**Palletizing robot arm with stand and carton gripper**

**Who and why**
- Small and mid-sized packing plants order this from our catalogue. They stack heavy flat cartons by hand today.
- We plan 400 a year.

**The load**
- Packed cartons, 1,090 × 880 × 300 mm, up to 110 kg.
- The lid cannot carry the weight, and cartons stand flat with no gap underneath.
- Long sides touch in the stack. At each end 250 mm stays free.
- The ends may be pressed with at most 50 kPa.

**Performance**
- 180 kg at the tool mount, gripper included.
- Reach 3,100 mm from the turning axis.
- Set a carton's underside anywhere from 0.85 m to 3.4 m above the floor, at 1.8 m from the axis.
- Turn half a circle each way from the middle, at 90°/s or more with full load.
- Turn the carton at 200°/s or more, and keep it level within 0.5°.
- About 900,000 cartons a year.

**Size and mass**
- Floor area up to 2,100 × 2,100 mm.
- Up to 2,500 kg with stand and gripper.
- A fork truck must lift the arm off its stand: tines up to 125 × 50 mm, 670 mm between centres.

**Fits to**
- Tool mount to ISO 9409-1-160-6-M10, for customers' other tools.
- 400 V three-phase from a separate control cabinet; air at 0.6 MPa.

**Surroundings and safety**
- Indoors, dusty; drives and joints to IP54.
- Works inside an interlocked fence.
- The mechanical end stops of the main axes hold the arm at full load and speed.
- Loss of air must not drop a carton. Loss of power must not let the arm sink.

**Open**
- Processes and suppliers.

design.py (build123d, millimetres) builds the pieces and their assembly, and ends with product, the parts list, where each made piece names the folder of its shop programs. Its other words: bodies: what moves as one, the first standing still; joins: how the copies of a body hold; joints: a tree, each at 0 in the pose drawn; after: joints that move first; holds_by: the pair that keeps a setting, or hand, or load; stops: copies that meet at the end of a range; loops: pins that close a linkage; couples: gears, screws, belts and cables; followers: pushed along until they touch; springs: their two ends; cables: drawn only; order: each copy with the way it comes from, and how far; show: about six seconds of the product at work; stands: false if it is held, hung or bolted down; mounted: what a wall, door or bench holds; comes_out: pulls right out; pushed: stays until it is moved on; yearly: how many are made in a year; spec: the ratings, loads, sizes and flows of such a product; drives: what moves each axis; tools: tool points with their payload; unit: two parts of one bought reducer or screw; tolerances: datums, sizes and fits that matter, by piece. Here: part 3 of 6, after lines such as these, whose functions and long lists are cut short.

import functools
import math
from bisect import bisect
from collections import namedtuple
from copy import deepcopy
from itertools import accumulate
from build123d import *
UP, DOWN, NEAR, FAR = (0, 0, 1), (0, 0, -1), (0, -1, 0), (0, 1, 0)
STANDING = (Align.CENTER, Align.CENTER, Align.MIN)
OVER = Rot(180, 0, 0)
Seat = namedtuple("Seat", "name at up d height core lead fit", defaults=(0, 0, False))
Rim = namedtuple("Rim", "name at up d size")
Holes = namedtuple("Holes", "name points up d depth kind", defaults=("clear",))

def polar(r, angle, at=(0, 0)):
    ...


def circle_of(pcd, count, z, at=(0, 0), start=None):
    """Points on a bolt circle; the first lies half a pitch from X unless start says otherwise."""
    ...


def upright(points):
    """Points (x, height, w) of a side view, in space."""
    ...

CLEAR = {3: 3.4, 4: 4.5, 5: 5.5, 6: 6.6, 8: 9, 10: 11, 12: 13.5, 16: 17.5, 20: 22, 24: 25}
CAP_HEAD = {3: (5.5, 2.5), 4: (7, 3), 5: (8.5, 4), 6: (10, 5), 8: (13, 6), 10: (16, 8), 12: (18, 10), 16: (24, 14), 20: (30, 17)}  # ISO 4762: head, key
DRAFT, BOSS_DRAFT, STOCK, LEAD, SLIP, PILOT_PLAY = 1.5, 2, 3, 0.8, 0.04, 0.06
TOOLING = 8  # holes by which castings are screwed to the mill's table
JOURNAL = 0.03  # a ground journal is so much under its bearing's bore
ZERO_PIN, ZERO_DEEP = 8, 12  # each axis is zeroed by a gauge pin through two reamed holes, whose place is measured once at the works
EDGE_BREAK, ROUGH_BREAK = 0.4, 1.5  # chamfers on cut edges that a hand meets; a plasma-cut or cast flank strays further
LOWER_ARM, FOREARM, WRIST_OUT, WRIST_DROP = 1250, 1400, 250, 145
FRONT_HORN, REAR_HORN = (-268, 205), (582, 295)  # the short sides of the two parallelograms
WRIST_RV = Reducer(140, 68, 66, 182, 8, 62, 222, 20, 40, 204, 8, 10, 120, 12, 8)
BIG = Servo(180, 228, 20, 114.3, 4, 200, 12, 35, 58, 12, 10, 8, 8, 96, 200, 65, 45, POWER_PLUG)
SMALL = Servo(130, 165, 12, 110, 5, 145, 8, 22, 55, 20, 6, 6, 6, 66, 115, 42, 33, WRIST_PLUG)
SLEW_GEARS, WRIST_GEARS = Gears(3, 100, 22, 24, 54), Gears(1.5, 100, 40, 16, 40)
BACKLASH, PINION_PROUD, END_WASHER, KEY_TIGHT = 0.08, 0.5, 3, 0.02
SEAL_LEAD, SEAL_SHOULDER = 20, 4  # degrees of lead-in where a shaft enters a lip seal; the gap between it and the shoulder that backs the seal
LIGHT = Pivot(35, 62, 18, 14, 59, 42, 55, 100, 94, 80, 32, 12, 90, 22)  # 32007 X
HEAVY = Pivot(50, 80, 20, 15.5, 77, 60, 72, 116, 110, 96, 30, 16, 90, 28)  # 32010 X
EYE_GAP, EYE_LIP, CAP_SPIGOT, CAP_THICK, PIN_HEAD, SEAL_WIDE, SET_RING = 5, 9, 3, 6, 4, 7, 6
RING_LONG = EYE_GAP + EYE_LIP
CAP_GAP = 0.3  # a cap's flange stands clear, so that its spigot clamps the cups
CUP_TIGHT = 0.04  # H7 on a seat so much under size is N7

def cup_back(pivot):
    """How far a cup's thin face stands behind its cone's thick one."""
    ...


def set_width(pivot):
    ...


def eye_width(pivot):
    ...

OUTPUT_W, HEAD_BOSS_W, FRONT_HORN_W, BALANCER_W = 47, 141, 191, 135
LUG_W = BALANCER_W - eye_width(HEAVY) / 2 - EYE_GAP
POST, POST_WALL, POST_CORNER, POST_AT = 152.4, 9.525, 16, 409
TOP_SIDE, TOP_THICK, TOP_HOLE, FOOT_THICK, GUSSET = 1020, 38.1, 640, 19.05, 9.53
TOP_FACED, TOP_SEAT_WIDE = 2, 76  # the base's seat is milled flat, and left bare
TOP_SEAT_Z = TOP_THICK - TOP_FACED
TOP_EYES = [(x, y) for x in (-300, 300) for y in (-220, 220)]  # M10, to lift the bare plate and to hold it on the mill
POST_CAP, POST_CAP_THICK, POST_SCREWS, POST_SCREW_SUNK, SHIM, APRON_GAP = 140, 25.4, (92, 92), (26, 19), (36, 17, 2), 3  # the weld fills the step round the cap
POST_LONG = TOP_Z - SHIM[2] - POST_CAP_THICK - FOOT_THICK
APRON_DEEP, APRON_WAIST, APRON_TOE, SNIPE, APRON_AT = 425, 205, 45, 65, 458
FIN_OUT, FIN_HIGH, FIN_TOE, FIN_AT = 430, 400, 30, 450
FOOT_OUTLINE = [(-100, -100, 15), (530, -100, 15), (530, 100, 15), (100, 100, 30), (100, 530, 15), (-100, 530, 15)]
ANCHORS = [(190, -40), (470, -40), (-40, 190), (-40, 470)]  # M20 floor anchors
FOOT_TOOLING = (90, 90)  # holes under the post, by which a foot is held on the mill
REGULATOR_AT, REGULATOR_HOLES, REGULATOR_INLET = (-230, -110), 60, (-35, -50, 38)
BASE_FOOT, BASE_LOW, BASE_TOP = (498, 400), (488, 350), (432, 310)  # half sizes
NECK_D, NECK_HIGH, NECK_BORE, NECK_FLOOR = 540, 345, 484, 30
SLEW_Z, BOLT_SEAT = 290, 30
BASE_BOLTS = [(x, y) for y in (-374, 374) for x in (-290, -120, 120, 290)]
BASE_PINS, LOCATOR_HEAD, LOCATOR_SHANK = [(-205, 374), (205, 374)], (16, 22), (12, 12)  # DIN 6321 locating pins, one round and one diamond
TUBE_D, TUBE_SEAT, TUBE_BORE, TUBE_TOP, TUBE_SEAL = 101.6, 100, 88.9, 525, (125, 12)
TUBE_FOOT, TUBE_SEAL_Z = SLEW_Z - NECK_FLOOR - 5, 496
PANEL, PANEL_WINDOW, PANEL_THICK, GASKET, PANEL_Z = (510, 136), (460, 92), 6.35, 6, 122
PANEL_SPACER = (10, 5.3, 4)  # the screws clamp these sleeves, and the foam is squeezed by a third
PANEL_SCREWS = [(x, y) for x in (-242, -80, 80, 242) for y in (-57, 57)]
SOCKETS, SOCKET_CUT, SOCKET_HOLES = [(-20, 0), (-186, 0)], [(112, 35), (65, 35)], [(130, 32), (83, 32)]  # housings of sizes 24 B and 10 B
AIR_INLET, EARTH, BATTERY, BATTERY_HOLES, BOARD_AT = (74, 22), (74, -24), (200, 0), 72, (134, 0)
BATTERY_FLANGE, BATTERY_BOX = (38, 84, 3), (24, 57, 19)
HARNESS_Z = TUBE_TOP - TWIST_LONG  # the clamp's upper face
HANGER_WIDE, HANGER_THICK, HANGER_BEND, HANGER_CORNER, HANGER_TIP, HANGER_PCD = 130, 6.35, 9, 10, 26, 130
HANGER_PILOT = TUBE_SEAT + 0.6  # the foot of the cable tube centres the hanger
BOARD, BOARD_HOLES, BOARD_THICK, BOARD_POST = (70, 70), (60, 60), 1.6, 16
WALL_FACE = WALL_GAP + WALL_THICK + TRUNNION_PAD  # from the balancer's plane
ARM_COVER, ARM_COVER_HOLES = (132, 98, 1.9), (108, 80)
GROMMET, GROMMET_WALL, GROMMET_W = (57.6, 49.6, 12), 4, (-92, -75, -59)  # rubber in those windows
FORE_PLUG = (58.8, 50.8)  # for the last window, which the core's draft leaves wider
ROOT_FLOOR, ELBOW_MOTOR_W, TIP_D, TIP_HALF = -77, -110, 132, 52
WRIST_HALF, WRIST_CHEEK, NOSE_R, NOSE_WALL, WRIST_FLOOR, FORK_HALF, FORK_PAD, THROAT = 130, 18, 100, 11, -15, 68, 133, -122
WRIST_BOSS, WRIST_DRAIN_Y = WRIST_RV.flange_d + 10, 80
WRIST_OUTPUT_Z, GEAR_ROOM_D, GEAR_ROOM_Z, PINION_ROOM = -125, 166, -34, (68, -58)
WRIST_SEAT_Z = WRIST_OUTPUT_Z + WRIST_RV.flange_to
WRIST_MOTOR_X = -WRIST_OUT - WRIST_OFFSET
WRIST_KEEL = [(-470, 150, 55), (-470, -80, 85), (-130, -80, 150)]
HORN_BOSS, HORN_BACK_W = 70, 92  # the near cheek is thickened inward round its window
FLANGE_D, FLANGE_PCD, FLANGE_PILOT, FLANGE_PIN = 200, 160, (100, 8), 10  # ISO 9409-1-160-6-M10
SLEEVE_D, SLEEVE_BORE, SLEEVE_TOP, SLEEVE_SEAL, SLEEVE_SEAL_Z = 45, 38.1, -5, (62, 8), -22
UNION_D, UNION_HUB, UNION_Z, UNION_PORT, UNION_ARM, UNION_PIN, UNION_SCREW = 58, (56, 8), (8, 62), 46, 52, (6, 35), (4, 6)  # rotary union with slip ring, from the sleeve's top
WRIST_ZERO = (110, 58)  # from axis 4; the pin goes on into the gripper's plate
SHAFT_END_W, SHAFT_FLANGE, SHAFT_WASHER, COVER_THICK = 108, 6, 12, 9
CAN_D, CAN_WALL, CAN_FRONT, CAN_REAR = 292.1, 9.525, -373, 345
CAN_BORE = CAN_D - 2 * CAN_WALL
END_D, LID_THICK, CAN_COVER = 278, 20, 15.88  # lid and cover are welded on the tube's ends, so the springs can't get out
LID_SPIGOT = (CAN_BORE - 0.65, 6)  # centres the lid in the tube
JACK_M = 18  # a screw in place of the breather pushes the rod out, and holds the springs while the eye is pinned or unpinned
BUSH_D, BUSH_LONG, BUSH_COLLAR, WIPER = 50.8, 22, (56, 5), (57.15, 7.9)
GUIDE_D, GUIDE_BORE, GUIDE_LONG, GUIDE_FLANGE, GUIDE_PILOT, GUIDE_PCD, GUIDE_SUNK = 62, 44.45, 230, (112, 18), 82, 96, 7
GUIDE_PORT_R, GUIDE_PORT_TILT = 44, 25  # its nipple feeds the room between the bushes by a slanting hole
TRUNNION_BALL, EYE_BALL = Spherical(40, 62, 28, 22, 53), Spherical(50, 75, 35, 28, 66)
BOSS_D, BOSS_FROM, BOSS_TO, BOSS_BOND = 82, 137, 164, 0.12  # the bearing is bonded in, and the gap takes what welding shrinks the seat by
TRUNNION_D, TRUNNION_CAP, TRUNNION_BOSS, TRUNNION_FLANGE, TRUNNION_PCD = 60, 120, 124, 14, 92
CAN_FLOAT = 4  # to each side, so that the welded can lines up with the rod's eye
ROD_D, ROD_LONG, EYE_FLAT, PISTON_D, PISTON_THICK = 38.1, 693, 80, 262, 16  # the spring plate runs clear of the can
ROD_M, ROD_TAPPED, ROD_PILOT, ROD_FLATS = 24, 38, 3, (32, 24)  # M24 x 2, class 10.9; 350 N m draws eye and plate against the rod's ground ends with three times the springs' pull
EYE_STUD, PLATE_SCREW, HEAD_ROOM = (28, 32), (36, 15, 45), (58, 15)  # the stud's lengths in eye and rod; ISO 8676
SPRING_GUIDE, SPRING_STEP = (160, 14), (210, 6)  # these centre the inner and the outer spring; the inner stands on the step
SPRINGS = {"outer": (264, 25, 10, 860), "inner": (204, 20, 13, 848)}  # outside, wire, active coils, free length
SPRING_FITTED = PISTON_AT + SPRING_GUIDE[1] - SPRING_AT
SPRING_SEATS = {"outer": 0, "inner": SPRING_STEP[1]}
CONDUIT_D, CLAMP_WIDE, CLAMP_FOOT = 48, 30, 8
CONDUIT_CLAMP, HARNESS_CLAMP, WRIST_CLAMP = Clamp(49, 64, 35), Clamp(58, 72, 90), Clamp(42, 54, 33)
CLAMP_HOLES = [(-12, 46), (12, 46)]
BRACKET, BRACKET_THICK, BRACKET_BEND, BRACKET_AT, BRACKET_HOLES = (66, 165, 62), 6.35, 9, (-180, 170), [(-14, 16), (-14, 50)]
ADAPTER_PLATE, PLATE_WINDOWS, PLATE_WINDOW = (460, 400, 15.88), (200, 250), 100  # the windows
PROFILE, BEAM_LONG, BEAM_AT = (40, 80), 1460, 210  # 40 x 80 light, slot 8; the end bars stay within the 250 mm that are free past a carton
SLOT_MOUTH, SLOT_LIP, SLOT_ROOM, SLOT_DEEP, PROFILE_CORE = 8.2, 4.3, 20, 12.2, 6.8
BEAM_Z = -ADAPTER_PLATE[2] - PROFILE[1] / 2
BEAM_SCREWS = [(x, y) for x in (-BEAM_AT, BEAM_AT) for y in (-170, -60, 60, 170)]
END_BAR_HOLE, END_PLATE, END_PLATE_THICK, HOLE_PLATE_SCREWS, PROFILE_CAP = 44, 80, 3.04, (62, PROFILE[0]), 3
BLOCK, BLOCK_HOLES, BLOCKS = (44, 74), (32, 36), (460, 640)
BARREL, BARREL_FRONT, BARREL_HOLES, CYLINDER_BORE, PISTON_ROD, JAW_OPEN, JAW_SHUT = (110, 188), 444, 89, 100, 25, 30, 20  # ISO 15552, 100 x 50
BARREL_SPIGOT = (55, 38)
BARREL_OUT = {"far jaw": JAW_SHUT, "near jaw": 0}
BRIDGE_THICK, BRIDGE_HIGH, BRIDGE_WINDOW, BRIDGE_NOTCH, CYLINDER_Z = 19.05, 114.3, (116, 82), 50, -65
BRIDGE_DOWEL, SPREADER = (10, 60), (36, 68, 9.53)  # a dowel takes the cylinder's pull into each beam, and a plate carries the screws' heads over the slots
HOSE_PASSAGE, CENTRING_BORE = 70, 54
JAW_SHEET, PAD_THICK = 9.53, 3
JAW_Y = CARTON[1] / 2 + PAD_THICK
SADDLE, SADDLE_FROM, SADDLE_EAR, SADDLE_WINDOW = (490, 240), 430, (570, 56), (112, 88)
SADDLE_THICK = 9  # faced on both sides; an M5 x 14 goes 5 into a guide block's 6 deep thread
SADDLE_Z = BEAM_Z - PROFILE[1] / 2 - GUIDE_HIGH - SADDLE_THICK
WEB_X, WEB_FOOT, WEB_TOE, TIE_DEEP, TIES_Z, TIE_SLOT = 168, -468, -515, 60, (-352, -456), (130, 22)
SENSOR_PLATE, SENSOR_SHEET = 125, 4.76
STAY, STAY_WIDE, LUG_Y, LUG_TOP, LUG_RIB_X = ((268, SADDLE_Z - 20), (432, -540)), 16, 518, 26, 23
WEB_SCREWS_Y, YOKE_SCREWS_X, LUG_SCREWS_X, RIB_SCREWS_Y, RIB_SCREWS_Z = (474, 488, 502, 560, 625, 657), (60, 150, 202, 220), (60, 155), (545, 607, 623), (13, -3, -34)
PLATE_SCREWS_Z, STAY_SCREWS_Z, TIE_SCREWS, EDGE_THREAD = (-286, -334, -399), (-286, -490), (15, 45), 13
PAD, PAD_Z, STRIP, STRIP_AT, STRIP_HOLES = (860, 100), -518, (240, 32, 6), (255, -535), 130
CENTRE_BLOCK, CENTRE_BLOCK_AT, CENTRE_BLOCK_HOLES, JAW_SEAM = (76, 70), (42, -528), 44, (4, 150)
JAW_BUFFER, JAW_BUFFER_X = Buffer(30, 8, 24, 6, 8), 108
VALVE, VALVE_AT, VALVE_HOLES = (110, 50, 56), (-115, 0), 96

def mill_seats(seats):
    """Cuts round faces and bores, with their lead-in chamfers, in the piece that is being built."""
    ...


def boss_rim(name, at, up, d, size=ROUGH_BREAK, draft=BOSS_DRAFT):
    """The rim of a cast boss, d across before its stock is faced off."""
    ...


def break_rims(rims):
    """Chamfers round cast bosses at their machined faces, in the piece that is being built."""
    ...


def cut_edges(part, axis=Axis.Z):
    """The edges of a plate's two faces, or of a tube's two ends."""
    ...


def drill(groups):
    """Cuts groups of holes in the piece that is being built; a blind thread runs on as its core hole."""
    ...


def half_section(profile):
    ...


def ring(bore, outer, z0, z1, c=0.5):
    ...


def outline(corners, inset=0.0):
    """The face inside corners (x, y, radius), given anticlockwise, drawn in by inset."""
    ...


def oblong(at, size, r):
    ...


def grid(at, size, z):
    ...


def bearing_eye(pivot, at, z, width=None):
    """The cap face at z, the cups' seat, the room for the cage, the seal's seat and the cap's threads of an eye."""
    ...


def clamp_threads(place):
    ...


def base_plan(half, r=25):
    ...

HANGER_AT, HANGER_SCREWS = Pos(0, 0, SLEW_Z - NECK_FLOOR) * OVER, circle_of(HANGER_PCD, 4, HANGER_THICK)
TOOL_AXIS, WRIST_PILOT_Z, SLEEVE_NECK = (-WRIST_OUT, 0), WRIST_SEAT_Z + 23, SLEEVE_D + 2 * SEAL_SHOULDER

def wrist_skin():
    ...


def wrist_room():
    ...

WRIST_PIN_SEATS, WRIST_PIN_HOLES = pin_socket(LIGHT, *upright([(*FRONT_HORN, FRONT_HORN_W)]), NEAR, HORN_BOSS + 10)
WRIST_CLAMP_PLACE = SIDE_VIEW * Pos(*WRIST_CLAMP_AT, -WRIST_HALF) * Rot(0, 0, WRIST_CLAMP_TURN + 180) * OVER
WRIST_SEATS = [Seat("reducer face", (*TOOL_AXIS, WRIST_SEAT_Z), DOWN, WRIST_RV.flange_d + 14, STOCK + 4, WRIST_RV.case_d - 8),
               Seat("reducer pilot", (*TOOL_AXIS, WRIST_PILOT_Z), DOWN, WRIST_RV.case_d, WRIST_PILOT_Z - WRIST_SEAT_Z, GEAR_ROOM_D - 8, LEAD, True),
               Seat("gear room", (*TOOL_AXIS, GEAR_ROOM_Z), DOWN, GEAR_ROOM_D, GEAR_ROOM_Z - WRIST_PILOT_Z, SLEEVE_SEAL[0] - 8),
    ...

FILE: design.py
WRIST_HOLES = [Holes("reducer threads", circle_of(WRIST_RV.case_pcd, WRIST_RV.case_n, WRIST_SEAT_Z, TOOL_AXIS), DOWN, 10, 18, "tap"),
               Holes("motor threads", circle_of(SMALL.pcd, 4, 0, (WRIST_MOTOR_X, 0)), UP, 8, 20, "tap"),
               Holes("grease port", [(*polar(64, -50, TOOL_AXIS), WRIST_FLOOR)], UP, 10, WRIST_FLOOR - GEAR_ROOM_Z, "tap through"), *WRIST_PIN_HOLES,
               clamp_threads(WRIST_CLAMP_PLACE), Holes("zeroing hole", [(WRIST_ZERO[0] - WRIST_OUT, WRIST_ZERO[1], WRIST_SEAT_Z + 4)], DOWN, ZERO_PIN, WRIST_FLOOR - WRIST_SEAT_Z - 4, "ream")]
UNION_PIN_HOLE = [Holes("hole for the union's pin", [(UNION_ARM - WRIST_OUT, 0, WRIST_FLOOR)], UP, UNION_PIN[0] - 0.03, 12, "ream blind")]
for way in (NEAR, FAR):
    WRIST_SEATS += [Seat("fork face", tuple(Vector(way) * FORK_PAD), way, HEAVY.cap_d + 6, STOCK + 1),
                    Seat("fork bore", tuple(Vector(way) * (FORK_HALF - 1)), way, HEAVY.ring_d, FORK_PAD - FORK_HALF + 1, HEAVY.ring_d - 12, LEAD, True)]
    WRIST_HOLES += [Holes("fork threads", upright(circle_of(HEAVY.cap_pcd, 4, -way[1] * FORK_PAD)), way, 5, 13, "tap")]
WRIST_SEATS += [Seat("cap recess", (0, CAP_SPIGOT + cup_back(HEAVY) - FORK_PAD, 0), NEAR, HEAVY.outer, CAP_SPIGOT + cup_back(HEAVY), HEAVY.ring_d - 1, 0, True)]
WRIST_RIMS = [Rim("the reducer's face", (*TOOL_AXIS, WRIST_SEAT_Z), DOWN, WRIST_BOSS, ROUGH_BREAK), boss_rim("the horn", *upright([(*FRONT_HORN, FRONT_HORN_W)]), NEAR, HORN_BOSS)]
WRIST_RIMS += [boss_rim("a fork face", tuple(Vector(way) * FORK_PAD), way, HEAVY.cap_d, EDGE_BREAK) for way in (NEAR, FAR)]
WRIST_FIXTURE = [Holes("drains", [(THROAT - 18, side * WRIST_DRAIN_Y, WRIST_FLOOR) for side in (-1, 1)], UP, TOOLING, WRIST_FLOOR - WRIST_SEAT_Z, "sunk")]
WRIST_OUTLET_Z = min(z for _, z, _ in WRIST_KEEL) + (WRIST_DRAIN_Y - TOOLING) * math.tan(math.radians(DRAFT))
WRIST_FIXTURE += [Holes("the drains' outlets", [(x, y, WRIST_OUTLET_Z) for x, y, _ in WRIST_FIXTURE[0].points], DOWN, TOOLING, TOOLING, "sunk")]


def make_wrist_housing():
    with BuildPart() as part:
        add(wrist_skin())
        add(wrist_room(), mode=Mode.SUBTRACT)
        mill_seats(WRIST_SEATS)
        break_rims(WRIST_RIMS)
        drill(WRIST_FIXTURE + WRIST_HOLES + UNION_PIN_HOLE)
    return part.part


# ======== Turned pieces: each is a half section (r, z, chamfer) about Z, and its holes


def lathe_piece(profile, holes=()):
    with BuildPart() as part:
        revolve(half_section(profile), Axis.Z)
        drill(holes)
    return part.part


def pin_section(p, top=None):
    top, r, bore, sunk = top or RING_LONG + set_width(p), (p.bore - JOURNAL) / 2, CLEAR[p.m] / 2, CAP_HEAD[p.m][0] / 2 + 1
    return [(bore, 1 - p.pilot), (r, 1 - p.pilot, 1), (r, top), (p.ring_d / 2, top), (p.ring_d / 2, top + PIN_HEAD, 0.5), (sunk, top + PIN_HEAD), (sunk, top + PIN_HEAD - p.sunk), (bore, top + PIN_HEAD - p.sunk)]


def seal_ring_section(p):
    return ring(p.bore + 0.1, p.ring_d, 0, RING_LONG)


def cap_spigot(p, long=None):
    """The rim that reaches past the cage to the cup."""
    r, end = p.outer / 2 - 0.07, -(long or CAP_SPIGOT + cup_back(p))
    return [(p.cage_room / 2, end), (r, end, 0.3), (r, CAP_GAP), (p.cap_d / 2, CAP_GAP)]


def cap_section(p, long=None):
    return [(0, 2), (p.cage_room / 2, 2), *cap_spigot(p, long), (p.cap_d / 2, CAP_THICK, 1.5), (0, CAP_THICK)]


def cap_holes(p, thick=CAP_THICK, z=0):
    return [Holes("screw holes", circle_of(p.cap_pcd, 4, z + thick), UP, CLEAR[5], thick)]


def make_link_pin():
    return lathe_piece(pin_section(LIGHT))


def make_link_seal_ring():
    return lathe_piece(seal_ring_section(LIGHT))


def make_link_cap():
    return lathe_piece(cap_section(LIGHT), cap_holes(LIGHT))


def make_stub_pin():
    return lathe_piece(pin_section(HEAVY))


def make_stub_seal_ring():
    return lathe_piece(seal_ring_section(HEAVY))


def make_stub_cap():
    return lathe_piece(cap_section(HEAVY), cap_holes(HEAVY))


TIP_BEARINGS = (EYE_LIP - TIP_HALF, TIP_HALF - CAP_SPIGOT)  # outer faces of the wrist pivot's two bearings
TIP_SPACER = (TIP_BEARINGS[0] + HEAVY.width + SET_RING, TIP_BEARINGS[1] - HEAVY.width)  # two spacers, ground together to one length, spread the set and keep its preload
WRIST_SHAFT = [(0, -FORK_PAD - SHAFT_FLANGE), (HEAVY.cap_d / 2, -FORK_PAD - SHAFT_FLANGE, 1.5), (HEAVY.cap_d / 2, -FORK_PAD), ((HEAVY.ring_d - SLIP) / 2, -FORK_PAD),
               ((HEAVY.ring_d - SLIP) / 2, TIP_BEARINGS[0], 1), ((HEAVY.bore - JOURNAL) / 2, TIP_BEARINGS[0]), ((HEAVY.bore - JOURNAL) / 2, SHAFT_END_W, 1), (0, SHAFT_END_W)]
WRIST_SHAFT_HOLES = [Holes("end thread", [(0, 0, SHAFT_END_W)], UP, 12, 23, "tap"), Holes("screw holes", circle_of(HEAVY.cap_pcd, 4, -FORK_PAD - SHAFT_FLANGE), DOWN, CLEAR[5], SHAFT_FLANGE)]
INNER_SPACER = ring(HEAVY.bore + 0.1, HEAVY.ring_d, *TIP_SPACER)

OUTER_SPACER = ring(HEAVY.outer - 12, HEAVY.outer - 0.2, *TIP_SPACER)
SHAFT_SLEEVE = ring(HEAVY.bore + 0.02, HEAVY.ring_d - SLIP, TIP_BEARINGS[1], SHAFT_END_W + 1, 0.8)
CLAMP_WASHER = ring(CLEAR[12], HEAVY.ring_d - 2, SHAFT_END_W + 1, SHAFT_END_W + 1 + SHAFT_WASHER, 0.3)
SEAL_COVER = [(HEAVY.seal_d / 2, -CAP_SPIGOT), (HEAVY.cage_room / 2, -CAP_SPIGOT), *cap_spigot(HEAVY), (HEAVY.cap_d / 2, COVER_THICK, 1), (HEAVY.seal_d / 2, COVER_THICK, 0.8)]


def make_wrist_shaft():
    return lathe_piece(WRIST_SHAFT, WRIST_SHAFT_HOLES)


def make_inner_spacer():
    return lathe_piece(INNER_SPACER)


def make_outer_spacer():
    return lathe_piece(OUTER_SPACER)


def make_shaft_sleeve():
    return lathe_piece(SHAFT_SLEEVE)


def make_shaft_end_plate():
    return lathe_piece(CLAMP_WASHER)


def make_seal_cover():
    return lathe_piece(SEAL_COVER, cap_holes(HEAVY, COVER_THICK))


FLANGE_THICK, FLANGE_RIM = WRIST_DROP + WRIST_OUTPUT_Z, 4
TOOL_FLANGE = [(SLEEVE_D / 2, FLANGE_PILOT[1]), (FLANGE_PILOT[0] / 2, FLANGE_PILOT[1]), (FLANGE_PILOT[0] / 2, 0, 0.8), (FLANGE_D / 2, 0, 1), (FLANGE_D / 2, FLANGE_THICK + FLANGE_RIM, 1),
               (WRIST_RV.out_d / 2, FLANGE_THICK + FLANGE_RIM, 0.5), (WRIST_RV.out_d / 2, FLANGE_THICK), (SLEEVE_D / 2, FLANGE_THICK, 0.5)]
FLANGE_SUNK = 9
TOOL_FLANGE_HOLES = [Holes("reducer screws", circle_of(WRIST_RV.out_pcd, WRIST_RV.out_n, 0), DOWN, CLEAR[8], FLANGE_THICK),
                     Holes("counterbores", circle_of(WRIST_RV.out_pcd, WRIST_RV.out_n, 0), DOWN, 14.5, FLANGE_SUNK, "spot"),
                     Holes("tool threads", circle_of(FLANGE_PCD, 6, 0), DOWN, 10, FLANGE_THICK + FLANGE_RIM, "tap through"),
                     Holes("dowel hole", [(FLANGE_PCD / 2, 0, 0)], DOWN, FLANGE_PIN - 0.03, FLANGE_THICK + FLANGE_RIM, "ream")]
# Grease for reducer 4 goes in at the flange's rim, rises beside the sleeve, and leaves over the gears
FLANGE_PORT_TURN, FLANGE_PORT_R, FLANGE_PORT_Z = 120, 29, (FLANGE_PILOT[1] + FLANGE_THICK) / 2
FLANGE_PORT = Plane((*polar(FLANGE_D / 2, FLANGE_PORT_TURN), FLANGE_PORT_Z), z_dir=(*polar(1, FLANGE_PORT_TURN), 0))
FLANGE_WAYS = [Holes(name, [tuple(FLANGE_PORT.origin)], tuple(FLANGE_PORT.z_dir), *size) for name, *size in (("grease way", 7.5, FLANGE_D / 2 - FLANGE_PORT_R, "blind"), ("grease port", 10, 11, "tap"))]
FLANGE_WAYS += [Holes("grease riser", [(*polar(FLANGE_PORT_R + 1, FLANGE_PORT_TURN), FLANGE_THICK)], UP, 6, FLANGE_THICK - FLANGE_PORT_Z, "blind")]
PRESS, TUBE_PRESS = 0.06, 0.09


def sealed_tube(bore, outer, z0, z1, lead):
    """It is pressed in last, from above: its tapered foot goes through the lip seal from the seal's back."""
    return [(bore / 2, z0, 0.5), (outer / 2 - lead, z0), (outer / 2, z0 + lead / math.tan(math.radians(SEAL_LEAD))), (outer / 2, z1, 1), (bore / 2, z1, 1)]


CABLE_TUBE = sealed_tube(TUBE_BORE, TUBE_SEAT + TUBE_PRESS, TUBE_FOOT, TUBE_TOP, 2)
CABLE_SLEEVE = sealed_tube(SLEEVE_BORE, SLEEVE_D + PRESS, FLANGE_PILOT[1] - 4, WRIST_DROP + SLEEVE_TOP, 1.4)


def make_tool_flange():
    return lathe_piece(TOOL_FLANGE, TOOL_FLANGE_HOLES + FLANGE_WAYS)


def make_cable_tube():
    return lathe_piece(CABLE_TUBE)


def make_cable_sleeve():
    return lathe_piece(CABLE_SLEEVE)


def gear_face(module, teeth):
    """A spur gear of 20 degrees, with a tooth on X."""
    pitch = module * teeth / 2
    base, root, tip = pitch * math.cos(math.radians(20)), pitch - 1.25 * module, pitch + module

    def half_angle(r):
        involute = [math.tan(a) - a for a in (math.radians(20), math.acos(min(base / r, 1)))]
        return math.degrees((math.pi * module / 2 - BACKLASH) / (2 * pitch) + involute[0] - involute[1])

    start = max(base, root)
    radii, edges = [start + (tip - start) * f for f in (0, 0.15, 0.4, 0.7, 1)], []
    for k in range(teeth):
        at, step = 360 * k / teeth, 360 / teeth
        for side in (-1, 1):
            edges.append(Edge.make_spline([Vector(polar(r, at + side * half_angle(r))) for r in radii]))
            if root < base:
                edges.append(Edge.make_line(*[polar(r, at + side * half_angle(base)) for r in (root, base)]))
        edges.append(Edge.make_three_point_arc(*[polar(tip, at + side * half_angle(tip)) for side in (-1, 0, 1)]))
        edges.append(Edge.make_three_point_arc(*[polar(root, at + a) for a in (half_angle(start), step / 2, step - half_angle(start))]))
    return Face(Wire(edges))


def keyway_to(servo):
    return servo.shaft_d / 2 + 3.3 - 0.5 * (servo.key < 8)  # DIN 6885-1


def pinion_section(gears, servo):
    tip, end = gears.module * (gears.pinion + 2) / 2, -servo.shaft - PINION_PROUD
    return [(servo.shaft_d / 2, end), (tip, end), (tip, end + gears.face), (gears.hub_d / 2, end + gears.face), (gears.hub_d / 2, -servo.shoulder, 1), (servo.shaft_d / 2, -servo.shoulder, 0.5)]


def pinion(gears, servo):
    with BuildPart() as part:
        revolve(half_section(pinion_section(gears, servo)), Axis.Z)
        extrude(gear_face(gears.module, gears.pinion), servo.shaft + 1, dir=DOWN, mode=Mode.INTERSECT)
        Box(keyway_to(servo), servo.key, servo.shaft + 1, align=(Align.MIN, Align.CENTER, Align.MAX), mode=Mode.SUBTRACT)
    return part.part


def make_slew_pinion():
    return pinion(SLEW_GEARS, BIG)


def make_wrist_pinion():
    return pinion(WRIST_GEARS, SMALL)


# ======== Balancer

LID_HUB, FRONT_BUSH_Z = LID_THICK + SPRING_GUIDE[1], 9 + BUSH_COLLAR[1]
CAN_LID = [(GUIDE_FLANGE[0] / 2 + 0.5, 0, 0.5), (END_D / 2, 0, 3), (END_D / 2, LID_THICK - LID_SPIGOT[1]), (LID_SPIGOT[0] / 2, LID_THICK - LID_SPIGOT[1]), (LID_SPIGOT[0] / 2, LID_THICK, 1),
           (SPRING_STEP[0] / 2, LID_THICK), (SPRING_STEP[0] / 2, LID_THICK + SPRING_STEP[1], 1), (SPRING_GUIDE[0] / 2, LID_THICK + SPRING_STEP[1]), (SPRING_GUIDE[0] / 2, LID_HUB, 2),
           (GUIDE_PILOT / 2, LID_HUB, 0.5), (GUIDE_PILOT / 2, GUIDE_FLANGE[1], LEAD), (GUIDE_FLANGE[0] / 2 + 0.5, GUIDE_FLANGE[1])]
LID_HOLES = [Holes("guide threads", circle_of(GUIDE_PCD, 6, GUIDE_FLANGE[1]), DOWN, 6, LID_HUB - GUIDE_FLANGE[1], "tap through")]
ROD_GUIDE = [(WIPER[0] / 2, 0, LEAD), (GUIDE_FLANGE[0] / 2, 0, 0.5), (GUIDE_FLANGE[0] / 2, GUIDE_FLANGE[1], 1), (GUIDE_PILOT / 2 - PILOT_PLAY, GUIDE_FLANGE[1]), (GUIDE_PILOT / 2 - PILOT_PLAY, LID_HUB + 4, 2),
             (GUIDE_D / 2, LID_HUB + 4, 4), (GUIDE_D / 2, GUIDE_LONG, 1), (BUSH_D / 2, GUIDE_LONG, 1), (BUSH_D / 2, GUIDE_LONG - BUSH_LONG - 2), (GUIDE_BORE / 2, GUIDE_LONG - BUSH_LONG - 2),
             (GUIDE_BORE / 2, FRONT_BUSH_Z + BUSH_LONG + 2), (BUSH_D / 2, FRONT_BUSH_Z + BUSH_LONG + 2), (BUSH_D / 2, FRONT_BUSH_Z, 1), (WIPER[0] / 2, FRONT_BUSH_Z)]
GUIDE_PORT = Plane(Pos(-GUIDE_PORT_R, 0, 0) * Rot(0, GUIDE_PORT_TILT, 0) * OVER * Pos(0, 0, 2.5))
GUIDE_HOLES = [Holes("screw holes", circle_of(GUIDE_PCD, 6, 0), DOWN, CLEAR[6], GUIDE_FLANGE[1]), Holes("counterbores", circle_of(GUIDE_PCD, 6, 0), DOWN, 11, GUIDE_SUNK, "spot")]
GUIDE_WAYS = [Holes(name, [tuple(GUIDE_PORT.origin)], tuple(GUIDE_PORT.z_dir), *size) for name, *size in (("grease port", 10, 11, "tap"), ("grease way", 6, 58, "blind"))]
BOSS_SEAT_Z, BOSS_BALL_Z = BOSS_FROM + (TRUNNION_BALL.width - TRUNNION_BALL.ring) / 2, BOSS_FROM + TRUNNION_BALL.width / 2
CAN_BOSS = [(TRUNNION_BALL.ball / 2 + 1, BOSS_FROM), (BOSS_D / 2 - 0.2, BOSS_FROM, LEAD), (BOSS_D / 2 - 0.2, BOSS_TO, LEAD),
            ((TRUNNION_BALL.outer + BOSS_BOND) / 2, BOSS_TO, LEAD), ((TRUNNION_BALL.outer + BOSS_BOND) / 2, BOSS_SEAT_Z), (TRUNNION_BALL.ball / 2 + 1, BOSS_SEAT_Z)]
ROD_BUSH = [(ROD_D / 2 + 0.08, 0, 1), ((BUSH_D + PRESS) / 2, 0, 1), ((BUSH_D + PRESS) / 2, BUSH_LONG), (BUSH_COLLAR[0] / 2, BUSH_LONG),
            (BUSH_COLLAR[0] / 2, BUSH_LONG + BUSH_COLLAR[1], 0.5), (ROD_D / 2 + 0.08, BUSH_LONG + BUSH_COLLAR[1], 1)]
PISTON_BACK = SPRING_GUIDE[1] + PISTON_THICK
PLATE_SCREW_Z = PISTON_BACK - HEAD_ROOM[1]
PISTON = [(CLEAR[ROD_M] / 2, ROD_PILOT), (ROD_D / 2 + 0.1, ROD_PILOT), (ROD_D / 2 + 0.1, 0, LEAD), (SPRING_GUIDE[0] / 2, 0, 2), (SPRING_GUIDE[0] / 2, SPRING_GUIDE[1] - SPRING_STEP[1]),
          (SPRING_STEP[0] / 2, SPRING_GUIDE[1] - SPRING_STEP[1], 1), (SPRING_STEP[0] / 2, SPRING_GUIDE[1]), (PISTON_D / 2, SPRING_GUIDE[1], 1), (PISTON_D / 2, PISTON_BACK, 2),
          (HEAD_ROOM[0] / 2, PISTON_BACK, 1), (HEAD_ROOM[0] / 2, PLATE_SCREW_Z, 1), (CLEAR[ROD_M] / 2, PLATE_SCREW_Z, LEAD)]
PULL_ROD = [(0, 0), (ROD_D / 2, 0, 0.3), (ROD_D / 2, ROD_LONG, 0.3), (0, ROD_LONG)]
PULL_ROD_HOLES = [Holes("end thread", [(0, 0, z)], way, ROD_M, ROD_TAPPED, "tap") for z, way in ((0, DOWN), (ROD_LONG, UP))]
FLATS_Z = ROD_LONG - 2 * ROD_TAPPED
TRUNNION_END, TRUNNION_SHOULDER = BOSS_FROM + 2 - WALL_FACE, BOSS_FROM + TRUNNION_BALL.width + CAN_FLOAT - WALL_FACE
TRUNNION_PIN = [(0, TRUNNION_END), ((TRUNNION_BALL.bore - JOURNAL) / 2, TRUNNION_END, 1), ((TRUNNION_BALL.bore - JOURNAL) / 2, TRUNNION_SHOULDER), ((TRUNNION_D - SLIP) / 2, TRUNNION_SHOULDER, 1),
                ((TRUNNION_D - SLIP) / 2, 0), (TRUNNION_CAP / 2, 0), (TRUNNION_CAP / 2, TRUNNION_FLANGE, 3), (0, TRUNNION_FLANGE)]
TRUNNION_HOLES = [Holes("screw holes", circle_of(TRUNNION_PCD, 6, TRUNNION_FLANGE), UP, CLEAR[8], TRUNNION_FLANGE)]
COVER_HOLES = [Holes("jacking thread", [(0, 0, CAN_COVER)], UP, JACK_M, CAN_COVER, "tap through")]
ROD_EYE = [(-58.5, -58, 57.5), (22, -58, 57.5), (EYE_FLAT, -28, 5), (EYE_FLAT, 28, 5), (22, 58, 57.5), (-58.5, 58, 57.5)]
EYE = HEAVY._replace(outer=EYE_BALL.outer, cage_room=EYE_BALL.ball + 2, ring_d=57, sunk=19.5)
EYE_FACE, EYE_PIN_TOP = eye_width(HEAVY) / 2, BALANCER_W - LUG_W + EYE_BALL.width / 2
EYE_PIN, EYE_CAP, EYE_SPACER = pin_section(EYE, EYE_PIN_TOP), cap_section(EYE, EYE_FACE - EYE_BALL.ring / 2), ring(EYE.bore + 0.1, HEAVY.ring_d, 0, EYE_PIN_TOP - EYE_BALL.width)
EYE_SEATS = [Seat("bearing seat", (0, 0, -EYE_BALL.ring / 2), UP, EYE.outer - CUP_TIGHT, EYE_FACE + EYE_BALL.ring / 2, 0, LEAD, True),
             Seat("room for the ball", (0, 0, -EYE_FACE - 0.5), UP, EYE.cage_room, EYE_FACE + 0.5 - EYE_BALL.ring / 2)]
EYE_HOLES = bearing_eye(HEAVY, (0, 0), EYE_FACE)[1]
EYE_HOLES += [Holes("rod thread", [(EYE_FLAT, 0, 0)], (1, 0, 0), ROD_M, EYE_STUD[0] + 3, "tap flat")]


def make_balancer_can():
    with BuildPart() as part:
        with BuildSketch(Plane.YZ.offset(CAN_FRONT)):
            Circle(CAN_D / 2)
            Circle(CAN_BORE / 2, mode=Mode.SUBTRACT)
        extrude(amount=CAN_REAR - CAN_FRONT)
        chamfer(cut_edges(part, Axis.X).group_by(SortBy.RADIUS)[-1], EDGE_BREAK)
        Cylinder(BOSS_D / 2, CAN_D + 2, mode=Mode.SUBTRACT)
    return part.part


def make_can_lid():
    return lathe_piece(CAN_LID, LID_HOLES)


def make_rod_guide():
    return lathe_piece(ROD_GUIDE, GUIDE_HOLES + GUIDE_WAYS)


def make_can_boss():
    return lathe_piece(CAN_BOSS)


def make_eye_pin():
    return lathe_piece(EYE_PIN)


def make_eye_spacer():
    return lathe_piece(EYE_SPACER)


def make_eye_cap():
    return lathe_piece(EYE_CAP, cap_holes(EYE))


def can_cover_flat():
    with BuildSketch() as flat:
        Circle(END_D / 2)
    return flat.sketch


def make_can_cover():
    return cut_plate(can_cover_flat(), CAN_COVER, COVER_HOLES)


def make_rod_bush():
    return lathe_piece(ROD_BUSH)


def make_spring_plate():
    return lathe_piece(PISTON)


def make_trunnion():
    return lathe_piece(TRUNNION_PIN, TRUNNION_HOLES)


def make_pull_rod():
    with BuildPart() as part:
        revolve(half_section(PULL_ROD), Axis.Z)
        with Locations(*[(side * (ROD_FLATS[0] + ROD_D) / 2, 0, FLATS_Z) for side in (-1, 1)]):
            Box(ROD_D, ROD_D, ROD_FLATS[1], mode=Mode.SUBTRACT)
        drill(PULL_ROD_HOLES)
    return part.part


def make_rod_eye():
    with BuildPart() as part:
        extrude(outline(ROD_EYE), eye_width(HEAVY) / 2, both=True)
        chamfer(cut_edges(part), EDGE_BREAK)
        mill_seats(EYE_SEATS)
        drill(EYE_HOLES)
    return part.part


def plain_tube(outer, bore, length):
    with BuildPart() as part:
        Cylinder(outer / 2, length, align=STANDING)
        Cylinder(bore / 2, length, align=STANDING, mode=Mode.SUBTRACT)
    return part.part


def spring_fitted(which):
    return SPRING_FITTED - 2 * SPRING_SEATS[which]


def make_outer_spring():
    outer, wire, *_ = SPRINGS["outer"]
    return plain_tube(outer, outer - 2 * wire, spring_fitted("outer"))


def make_inner_spring():
    outer, wire, *_ = SPRINGS["inner"]
    return plain_tube(outer, outer - 2 * wire, spring_fitted("inner"))


# ======== Pedestal


def make_post():
    with BuildPart() as part:
        with BuildSketch():
            RectangleRounded(POST, POST, POST_CORNER)
            RectangleRounded(POST - 2 * POST_WALL, POST - 2 * POST_WALL, POST_CORNER - POST_WALL, mode=Mode.SUBTRACT)
        extrude(amount=POST_LONG)
    return part.part


def cut_plate(flat, thickness, holes=(), edge=0):
    with BuildPart() as part:
        extrude(flat, thickness, dir=UP)
        if edge:
            chamfer(cut_edges(part), edge)
        drill(holes)
    return part.part


TOP_SEAT = base_plan([half + 10 for half in BASE_FOOT], TOP_SEAT_WIDE + 3)
TOP_FIXTURE = [Holes("eye bolt threads", [(x, y, TOP_THICK) for x, y in TOP_EYES], UP, 10, TOP_THICK, "tap through")]
TOP_HOLES = [Holes("base threads", [(x, y, TOP_SEAT_Z) for x, y in BASE_BOLTS], UP, 20, TOP_SEAT_Z, "tap through"),
             Holes("locating holes", [(x, y, TOP_SEAT_Z) for x, y in BASE_PINS], UP, LOCATOR_SHANK[0] - 0.03, TOP_SEAT_Z, "ream")]
TOP_SCREWS = [p for at in grid((0, 0), (2 * POST_AT, 2 * POST_AT), 0) for p in grid(at, POST_SCREWS, TOP_THICK - POST_SCREW_SUNK[1])]
TOP_HOLES += [Holes("post screws", TOP_SCREWS, UP, CLEAR[16], TOP_THICK - POST_SCREW_SUNK[1])]
TOP_SEATS = [Seat("counterbore", at, UP, *POST_SCREW_SUNK, lead=LEAD if max(map(abs, at)) > POST_AT else 0) for at in TOP_SCREWS]  # the inner four lie under the base
POST_CAP_HOLES = [Holes("top threads", grid((0, 0), POST_SCREWS, POST_CAP_THICK), UP, 16, POST_CAP_THICK, "tap through")]


def post_cap_flat():
    return outline(oblong((0, 0), (POST_CAP, POST_CAP), 10))


def make_post_cap():
    return cut_plate(post_cap_flat(), POST_CAP_THICK, POST_CAP_HOLES)


def pedestal_top_flat():
    with BuildSketch() as flat:
        RectangleRounded(TOP_SIDE, TOP_SIDE, 20)
        Circle(TOP_HOLE / 2, mode=Mode.SUBTRACT)
    return flat.sketch


def make_pedestal_top():
    with BuildPart() as part:
        extrude(pedestal_top_flat(), TOP_THICK, dir=UP)
        chamfer(cut_edges(part), ROUGH_BREAK)
        extrude(Pos(0, 0, TOP_SEAT_Z) * (outline(TOP_SEAT) - outline(TOP_SEAT, TOP_SEAT_WIDE)), TOP_FACED, dir=UP, mode=Mode.SUBTRACT)
        mill_seats(TOP_SEATS)
        drill(TOP_FIXTURE + TOP_HOLES)
    return part.part


def foot_plate_flat():
    return outline(FOOT_OUTLINE)


FOOT_HOLES = [Holes("anchor holes and vent", [(x, y, FOOT_THICK) for x, y in [*ANCHORS, (0, 0)]], UP, CLEAR[20], FOOT_THICK)]
FOOT_FIXTURE = [Holes("tooling holes", grid((0, 0), FOOT_TOOLING, FOOT_THICK), UP, TOOLING, FOOT_THICK)]
FOOT_MOUTHS = [Seat("anchor hole", (*at, z), up, CLEAR[20], FOOT_THICK, CLEAR[20], LEAD) for z, up in ((0, UP), (FOOT_THICK, DOWN)) for at in ANCHORS]


def make_foot_plate():
    with BuildPart() as part:
        extrude(foot_plate_flat(), FOOT_THICK, dir=UP)
        chamfer(cut_edges(part), ROUGH_BREAK)
        drill(FOOT_HOLES + FOOT_FIXTURE)
        mill_seats(FOOT_MOUTHS)
    return part.part


def apron_flat():
    x = POST_AT - POST / 2
    with BuildSketch() as flat:
        Polygon((0, 0), (0, -APRON_WAIST), (x - APRON_TOE, -APRON_DEEP), (x, -APRON_DEEP), (x, -SNIPE), (x - SNIPE, 0), align=None)
        mirror(about=Plane.YZ)
    return flat.sketch


REGULATOR_SCREWS = [(REGULATOR_AT[0] + side * REGULATOR_HOLES / 2, REGULATOR_AT[1], GUSSET) for side in (-1, 1)]
APRON_HOLES = [Holes("regulator threads", REGULATOR_SCREWS, UP, 6, GUSSET, "tap through")]  # all four aprons have them, one carries the regulator


def make_apron():
    return cut_plate(apron_flat(), GUSSET, APRON_HOLES, EDGE_BREAK)


def foot_gusset_flat():
    with BuildSketch() as flat:
        Polygon((20, 0), (FIN_OUT, 0), (FIN_OUT, FIN_TOE), (FIN_TOE, FIN_HIGH), (0, FIN_HIGH), (0, 20), align=None)
    return flat.sketch


def make_foot_gusset():
    with BuildPart() as part:
        extrude(foot_gusset_flat(), GUSSET, dir=UP)
        chamfer(cut_edges(part).group_by(SortBy.LENGTH)[-1], EDGE_BREAK)
    return part.part


# ======== Connector panel, covers, conduit bracket and harness hanger

SOCKET_SCREWS = [p for at, holes in zip(SOCKETS, SOCKET_HOLES) for p in grid(at, holes, PANEL_THICK)]
BATTERY_SCREWS = [(BATTERY[0], BATTERY[1] + side * BATTERY_HOLES / 2, PANEL_THICK) for side in (-1, 1)]
PANEL_HOLES = [Holes("socket and battery threads", SOCKET_SCREWS + BATTERY_SCREWS, UP, 4, PANEL_THICK, "tap through"), Holes("earth thread", [(*EARTH, PANEL_THICK)], UP, 6, PANEL_THICK, "tap through"),
               Holes("standoff holes", grid(BOARD_AT, BOARD_HOLES, PANEL_THICK), UP, 4.2, PANEL_THICK), Holes("screw holes", [(*p, PANEL_THICK) for p in PANEL_SCREWS], UP, 6, PANEL_THICK)]


def connector_panel_flat():
    with BuildSketch() as flat:
        RectangleRounded(*PANEL, 8)
        for at, cut in zip(SOCKETS, SOCKET_CUT):
            with Locations(at):
                RectangleRounded(*cut, 2, mode=Mode.SUBTRACT)
        with Locations(AIR_INLET):
            Circle(8.25, mode=Mode.SUBTRACT)
        with Locations(BATTERY):
            RectangleRounded(BATTERY_BOX[0] + 1, BATTERY_BOX[1] + 1, 3, mode=Mode.SUBTRACT)
    return flat.sketch


def make_connector_panel():
    return cut_plate(connector_panel_flat(), PANEL_THICK, PANEL_HOLES, EDGE_BREAK)


def panel_gasket_flat():
    with BuildSketch() as flat:
        RectangleRounded(*PANEL, 8)
        RectangleRounded(*PANEL_WINDOW, 10, mode=Mode.SUBTRACT)
        with Locations(*PANEL_SCREWS):
            Circle(PANEL_SPACER[0] / 2 + 0.25, mode=Mode.SUBTRACT)
    return flat.sketch


def make_panel_gasket():
    return cut_plate(panel_gasket_flat(), GASKET)


def arm_cover_flat():
    with BuildSketch() as flat:
        RectangleRounded(*ARM_COVER[:2], 10)
        with GridLocations(*ARM_COVER_HOLES, 2, 2):
            Circle(CLEAR[5] / 2 + 0.25, mode=Mode.SUBTRACT)
    return flat.sketch


def make_arm_cover():
    return cut_plate(arm_cover_flat(), ARM_COVER[2])


def forearm_plug_flat():
    return outline(oblong((0, 0), FORE_PLUG, 23.5))


def make_forearm_plug():
    return cut_plate(forearm_plug_flat(), GROMMET[2])


def cable_grommet_flat():
    with BuildSketch() as flat:
        add(outline(oblong((0, 0), GROMMET[:2], 23)))
        add(outline(oblong((0, 0), GROMMET[:2], 23), GROMMET_WALL), mode=Mode.SUBTRACT)
    return flat.sketch


def make_cable_grommet():
    return cut_plate(cable_grommet_flat(), GROMMET[2])


def make_battery_board():
    with BuildPart() as part:
        with BuildSketch():
            Rectangle(*BOARD)
            with GridLocations(*BOARD_HOLES, 2, 2):
                Circle(1.6, mode=Mode.SUBTRACT)
        extrude(amount=BOARD_THICK)
    return part.part


BRACKET_CLAMP = Plane((-24, BRACKET[1], BRACKET[2] - 22), (0, 0, 1), (0, 1, 0))
BRACKET_THREADS = [Holes("clamp threads", [tuple(BRACKET_CLAMP.from_local_coords(p)) for p in CLAMP_HOLES], (0, 1, 0), 6, BRACKET_THICK, "tap through")]


def make_conduit_bracket():
    (wide, high, out), t = BRACKET, BRACKET_THICK
    with BuildPart() as part:
        with BuildSketch(Plane.YZ) as side:
            Polygon((0, 0), (high, 0), (high, out), (high - t, out), (high - t, t), (0, t), align=None)
            fillet(side.vertices().sort_by_distance((high - t, t))[0], BRACKET_BEND)
            fillet(side.vertices().sort_by_distance((high, 0))[0], BRACKET_BEND + t)
        extrude(amount=wide / 2, both=True)
        drill([Holes("screw holes", [(*p, t) for p in BRACKET_HOLES], UP, CLEAR[6], t), *BRACKET_THREADS])
    return part.part


HANGER_CLAMP = Plane((0, HARNESS_CLAMP.high, SLEW_Z - NECK_FLOOR - HARNESS_Z + CLAMP_WIDE / 2), UP, NEAR)
HANGER_LONG = HANGER_CLAMP.origin.Z + HANGER_TIP
HANGER_THREADS = [Holes("clamp threads", [tuple(HANGER_CLAMP.from_local_coords(p)) for p in CLAMP_HOLES], NEAR, 6, HANGER_THICK, "tap through")]


def hanger_section():
    half, leg, t = HANGER_WIDE / 2, HARNESS_CLAMP.high, HANGER_THICK
    with BuildSketch(Plane.YZ) as side:
        Polygon((-half, 0), (leg + t, 0), (leg + t, HANGER_LONG), (leg, HANGER_LONG), (leg, t), (-half, t), align=None)
        fillet(side.vertices().sort_by_distance((leg, t))[0], HANGER_BEND)
        fillet(side.vertices().sort_by_distance((leg + t, 0))[0], HANGER_BEND + t)
    return side.sketch


def make_harness_hanger():
    """Its foot lies round the cable tube, and its leg holds the harness clamp on axis 1; Z runs down that axis."""
    t = HANGER_THICK
    with BuildPart() as part:
        extrude(hanger_section(), HANGER_WIDE / 2, both=True)
        fillet(part.edges().filter_by(Axis.Z).group_by(Axis.Y)[0] + part.edges().filter_by(Axis.Y).group_by(Axis.Z)[-1], HANGER_CORNER)
        drill([Holes("pilot", [(0, 0, t)], UP, HANGER_PILOT, t), Holes("screw holes", HANGER_SCREWS, UP, CLEAR[6], t), *HANGER_THREADS])
    return part.part


# ======== Gripper

SLOT = [(SLOT_MOUTH / 2, 0), (SLOT_MOUTH / 2, SLOT_LIP), (SLOT_ROOM / 2, SLOT_LIP), (SLOT_ROOM / 2, 7), (4.8, SLOT_DEEP)]
PROFILE_VOID = [(17.8, -8), (17.8, 8), (10, 8), (4, 13), (-4, 13), (-10, 8), (-17.8, 8), (-17.8, -8), (-10, -8), (-4, -13), (4, -13), (10, -8)]
CORNER_VOID, PROFILE_WALL = 6, 2
CORES = (-PROFILE[0] / 2, PROFILE[0] / 2)
BRIDGE_Y, BRIDGE_HALF = BARREL_FRONT + BRIDGE_THICK / 2, BEAM_AT - PROFILE[0] / 2
BRIDGES_AT = (-BRIDGE_Y - BARREL_OUT["far jaw"], BRIDGE_Y + BARREL_OUT["near jaw"])
BEAM_HOLES = [Holes("bridge screws", [(PROFILE[0] / 2, y, z) for y in CORES for z in BRIDGES_AT], (1, 0, 0), CLEAR[8], PROFILE[0]),
              Holes("bridge dowels", [(PROFILE[0] / 2, 0, z) for z in BRIDGES_AT], (1, 0, 0), BRIDGE_DOWEL[0] + 0.03, PROFILE[0], "ream"),
              *[Holes("end threads", [(0, y, way[2] * BEAM_LONG / 2) for y in CORES], way, 8, 24, "tap") for way in (UP, DOWN)]]
END_BAR_LONG = 2 * BEAM_AT + PROFILE[0]
END_BAR_HOLES = [Holes("beam screws", [(PROFILE[0] / 2, y, z) for y in CORES for z in (-BEAM_AT, BEAM_AT)], (1, 0, 0), CLEAR[8], PROFILE[0])]
END_BAR_SEATS = [Seat("hole for the socket wrench", (-PROFILE[0] / 2 - 0.5, 0, 0), (1, 0, 0), END_BAR_HOLE, PROFILE[0] + 0.5)]


def profile_section():
    with BuildSketch() as section:
        RectangleRounded(*PROFILE, 4)
        mouths = [Pos(side * PROFILE[0] / 2, y) * Rot(0, 0, side * 90) for side in (-1, 1) for y in CORES] + [Pos(0, -PROFILE[1] / 2), Pos(0, PROFILE[1] / 2) * Rot(0, 0, 180)]
        with Locations(*mouths):
            Polygon(*SLOT, *[(-x, y) for x, y in reversed(SLOT)], align=None, mode=Mode.SUBTRACT)
        Polygon(*PROFILE_VOID, align=None, mode=Mode.SUBTRACT)
        with GridLocations(*(v - CORNER_VOID - 2 * PROFILE_WALL for v in PROFILE), 2, 2):
            RectangleRounded(CORNER_VOID, CORNER_VOID, 2, mode=Mode.SUBTRACT)
        with Locations(*[(0, y) for y in CORES]):
            Circle(PROFILE_CORE / 2, mode=Mode.SUBTRACT)
    return section.sketch


def make_gripper_beam():
    with BuildPart() as part:
        extrude(profile_section(), BEAM_LONG / 2, both=True)
        drill(BEAM_HOLES)
    return part.part


def make_end_bar():
    with BuildPart() as part:
        extrude(profile_section(), END_BAR_LONG / 2, both=True)
        mill_seats(END_BAR_SEATS)
        drill(END_BAR_HOLES)
    return part.part


VALVE_SCREWS = [(VALVE_AT[0] + side * VALVE_HOLES / 2, VALVE_AT[1], 0) for side in (-1, 1)]
GRIPPER_PLATE = oblong((0, 0), ADAPTER_PLATE[:2], 12)
GRIPPER_PLATE_SEATS = [Seat("seat of the centring ring", (0, 0, -ADAPTER_PLATE[2] - 0.5), UP, HOSE_PASSAGE, ADAPTER_PLATE[2] + 0.5, 0, LEAD, True),
                       *[Seat("window", at, UP, PLATE_WINDOW, ADAPTER_PLATE[2] + 0.5) for at in grid((0, 0), PLATE_WINDOWS, -ADAPTER_PLATE[2] - 0.5)]]
CENTRING_RING = [(CENTRING_BORE / 2, -12, 2), (HOSE_PASSAGE / 2 - SLIP, -12, 0.8), (HOSE_PASSAGE / 2 - SLIP, 0), (FLANGE_PILOT[0] / 2 - SLIP, 0),
                 (FLANGE_PILOT[0] / 2 - SLIP, FLANGE_PILOT[1] - 0.3, 0.8), (CENTRING_BORE / 2, FLANGE_PILOT[1] - 0.3, 2)]

GRIPPER_PLATE_HOLES = [Holes("flange screws", circle_of(FLANGE_PCD, 6, 0), UP, CLEAR[10], ADAPTER_PLATE[2]), Holes("beam screws", [(x, y, 0) for x, y in BEAM_SCREWS], UP, CLEAR[8], ADAPTER_PLATE[2]),
                       Holes("dowel hole", [(FLANGE_PCD / 2, 0, 0)], UP, FLANGE_PIN + 0.03, ADAPTER_PLATE[2], "ream"), Holes("valve threads", VALVE_SCREWS, UP, 6, ADAPTER_PLATE[2], "tap through"),
                       Holes("zeroing hole", [(*WRIST_ZERO, 0)], UP, ZERO_PIN, ADAPTER_PLATE[2], "ream")]


def gripper_plate_flat():
    with BuildSketch() as flat:
        add(outline(GRIPPER_PLATE))
        for s in GRIPPER_PLATE_SEATS:
            with Locations(s.at[:2]):
                Circle(s.d / 2, mode=Mode.SUBTRACT)
    return flat.sketch


def make_gripper_plate():
    with BuildPart() as part:
        extrude(gripper_plate_flat(), ADAPTER_PLATE[2], dir=DOWN)
        chamfer(cut_edges(part), EDGE_BREAK)
        mill_seats(GRIPPER_PLATE_SEATS[:1])
        drill(GRIPPER_PLATE_HOLES)
    return part.part


def make_centring_ring():
    return lathe_piece(CENTRING_RING)


BRIDGE_SEATS = [Seat("cylinder pilot", (0, 0, -0.5), UP, BARREL_SPIGOT[0] + 0.2, BRIDGE_THICK + 0.5, 0, LEAD),
                *[Seat("window", (side * BRIDGE_WINDOW[0], 0, -0.5), UP, BRIDGE_WINDOW[1], BRIDGE_THICK + 0.5) for side in (-1, 1)],
                *[Seat("notch for the guide block", (side * BRIDGE_HALF, -BRIDGE_HIGH / 2, -0.5), UP, BRIDGE_NOTCH, BRIDGE_THICK + 0.5) for side in (-1, 1)]]
BRIDGE_HOLES = [Holes("cylinder screws", grid((0, 0), (BARREL_HOLES, BARREL_HOLES), BRIDGE_THICK), UP, CLEAR[10], BRIDGE_THICK)]
BRIDGE_ENDS = [Holes("end threads", [(side * BRIDGE_HALF, BEAM_Z - CYLINDER_Z + y, BRIDGE_THICK / 2) for y in CORES], (side, 0, 0), 8, 24, "tap") for side in (-1, 1)]
BRIDGE_ENDS += [Holes("dowel hole", [(side * BRIDGE_HALF, BEAM_Z - CYLINDER_Z, BRIDGE_THICK / 2)], (side, 0, 0), BRIDGE_DOWEL[0] - 0.03, BRIDGE_DOWEL[1] - PROFILE[0] + 1, "ream blind") for side in (-1, 1)]
SPREADER_HOLES = [Holes("screw holes", [(0, y, SPREADER[2]) for y in CORES], UP, CLEAR[8], SPREADER[2])]


def spreader_plate_flat():
    return outline(oblong((0, 0), SPREADER[:2], 5))


def make_spreader_plate():
    return cut_plate(spreader_plate_flat(), SPREADER[2], SPREADER_HOLES)


def make_cylinder_bridge():
    with BuildPart() as part:
        Box(2 * BRIDGE_HALF, BRIDGE_HIGH, BRIDGE_THICK, align=STANDING)
        mill_seats(BRIDGE_SEATS)
        drill(BRIDGE_HOLES + BRIDGE_ENDS)
    return part.part


BLOCK_SCREWS = [p for x in (-BEAM_AT, BEAM_AT) for y in BLOCKS for p in grid((x, y), BLOCK_HOLES, 0)]
JAW_BACK, EDGE = JAW_Y + JAW_SHEET, JAW_SHEET / 2


def both_sides(xs, ys, z):
    return [(side * x, y, z) for side in (-1, 1) for x in xs for y in ys]


def edge_threads(points, up):
    return Holes("edge threads", [(*p[:2], EDGE) for p in points], up, 5, EDGE_THREAD, "tap")


def stay_x(z):
    (x0, z0), (x1, z1) = STAY
    return x0 + (x1 - x0) * (z - z0) / (z1 - z0)


WEB_SCREWS, YOKE_SCREWS = both_sides([WEB_X + EDGE], WEB_SCREWS_Y, SADDLE_THICK), both_sides(YOKE_SCREWS_X, BLOCKS, SADDLE_THICK)
STAY_HEADS, STAY_SCREWS = both_sides([STAY[0][0]], [JAW_BACK + EDGE], SADDLE_THICK), [p for z in STAY_SCREWS_Z for p in both_sides([stay_x(z)], [z], 0)]
LUG_FEET = both_sides(LUG_SCREWS_X, [LUG_Y + EDGE], 0) + both_sides([LUG_RIB_X + EDGE], RIB_SCREWS_Y, 0)
SADDLE_HOLES = [Holes("block screws", BLOCK_SCREWS, DOWN, CLEAR[5], SADDLE_THICK), Holes("frame screws", WEB_SCREWS + YOKE_SCREWS + STAY_HEADS, UP, CLEAR[5], SADDLE_THICK, "sunk"),
                Holes("lug screws", LUG_FEET, DOWN, CLEAR[5], SADDLE_THICK, "sunk")]
YOKE_HOLES = [edge_threads(both_sides(YOKE_SCREWS_X, [0], 0), FAR)]
WEB_HOLES = [Holes("tie screws", [(JAW_BACK + y, z + EDGE, JAW_SHEET) for y in TIE_SCREWS for z in TIES_Z], UP, CLEAR[5], JAW_SHEET),
             edge_threads([(y, SADDLE_Z) for y in WEB_SCREWS_Y], FAR), edge_threads([(JAW_BACK, z) for z in PLATE_SCREWS_Z], (-1, 0, 0))]
STAY_HOLES = [Holes("screw holes", [(stay_x(z), z, JAW_SHEET) for z in STAY_SCREWS_Z], UP, CLEAR[5], JAW_SHEET), edge_threads([(STAY[0][0], SADDLE_Z)], FAR)]
SENSOR_Z = (sum(TIES_Z) + JAW_SHEET) / 2
SENSOR_SCREWS = (SENSOR_PLATE - 36, TIES_Z[0] - TIES_Z[1])
STRIP_SCREWS = [(side * STRIP_AT[0] + u * STRIP_HOLES / 2, STRIP_AT[1], 0) for side in (-1, 1) for u in (-1, 1)]
STRIP_SCREWS += [(side * CENTRE_BLOCK_AT[0], CENTRE_BLOCK_AT[1] + u * CENTRE_BLOCK_HOLES / 2, 0) for side in (-1, 1) for u in (-1, 1)]
JAW_HOLES = [Holes("web screws", both_sides([WEB_X + EDGE], PLATE_SCREWS_Z, JAW_SHEET), UP, CLEAR[5], JAW_SHEET, "sunk"),
             Holes("strip and stay threads", STRIP_SCREWS + STAY_SCREWS, DOWN, 5, JAW_SHEET, "tap through"),
             Holes("buffer threads", [(side * JAW_BUFFER_X, STRIP_AT[1], 0) for side in (-1, 1)], DOWN, JAW_BUFFER.m, JAW_SHEET, "tap through")]
TIE_HOLES = [edge_threads([(side * SENSOR_SCREWS[0] / 2, TIE_DEEP) for side in (-1, 1)], FAR), *[edge_threads([(side * WEB_X, y) for y in TIE_SCREWS], (side, 0, 0)) for side in (-1, 1)]]
SENSOR_PLATE_HOLES = [Holes("screw holes", grid((0, 0), SENSOR_SCREWS, SENSOR_SHEET), UP, CLEAR[5], SENSOR_SHEET)]


def jaw_saddle_flat():
    with BuildSketch() as flat:
        with Locations((0, SADDLE_FROM + SADDLE[1] / 2)):
            RectangleRounded(*SADDLE, 10)
        with Locations((0, JAW_BACK + JAW_SHEET / 2)):
            RectangleRounded(*SADDLE_EAR, 10)
        with Locations(*[(side * (WEB_X + LUG_RIB_X + JAW_SHEET) / 2, (LUG_Y + BLOCKS[1]) / 2 + 2) for side in (-1, 1)]):
            RectangleRounded(*SADDLE_WINDOW, 25, mode=Mode.SUBTRACT)
        with Locations((0, SADDLE_FROM - 4), (0, SADDLE_FROM + SADDLE[1] + 4)):
            SlotOverall(2 * WEB_X - 20, 40, mode=Mode.SUBTRACT)
    return flat.sketch


def make_jaw_saddle():
    return cut_plate(jaw_saddle_flat(), SADDLE_THICK, SADDLE_HOLES, EDGE_BREAK)
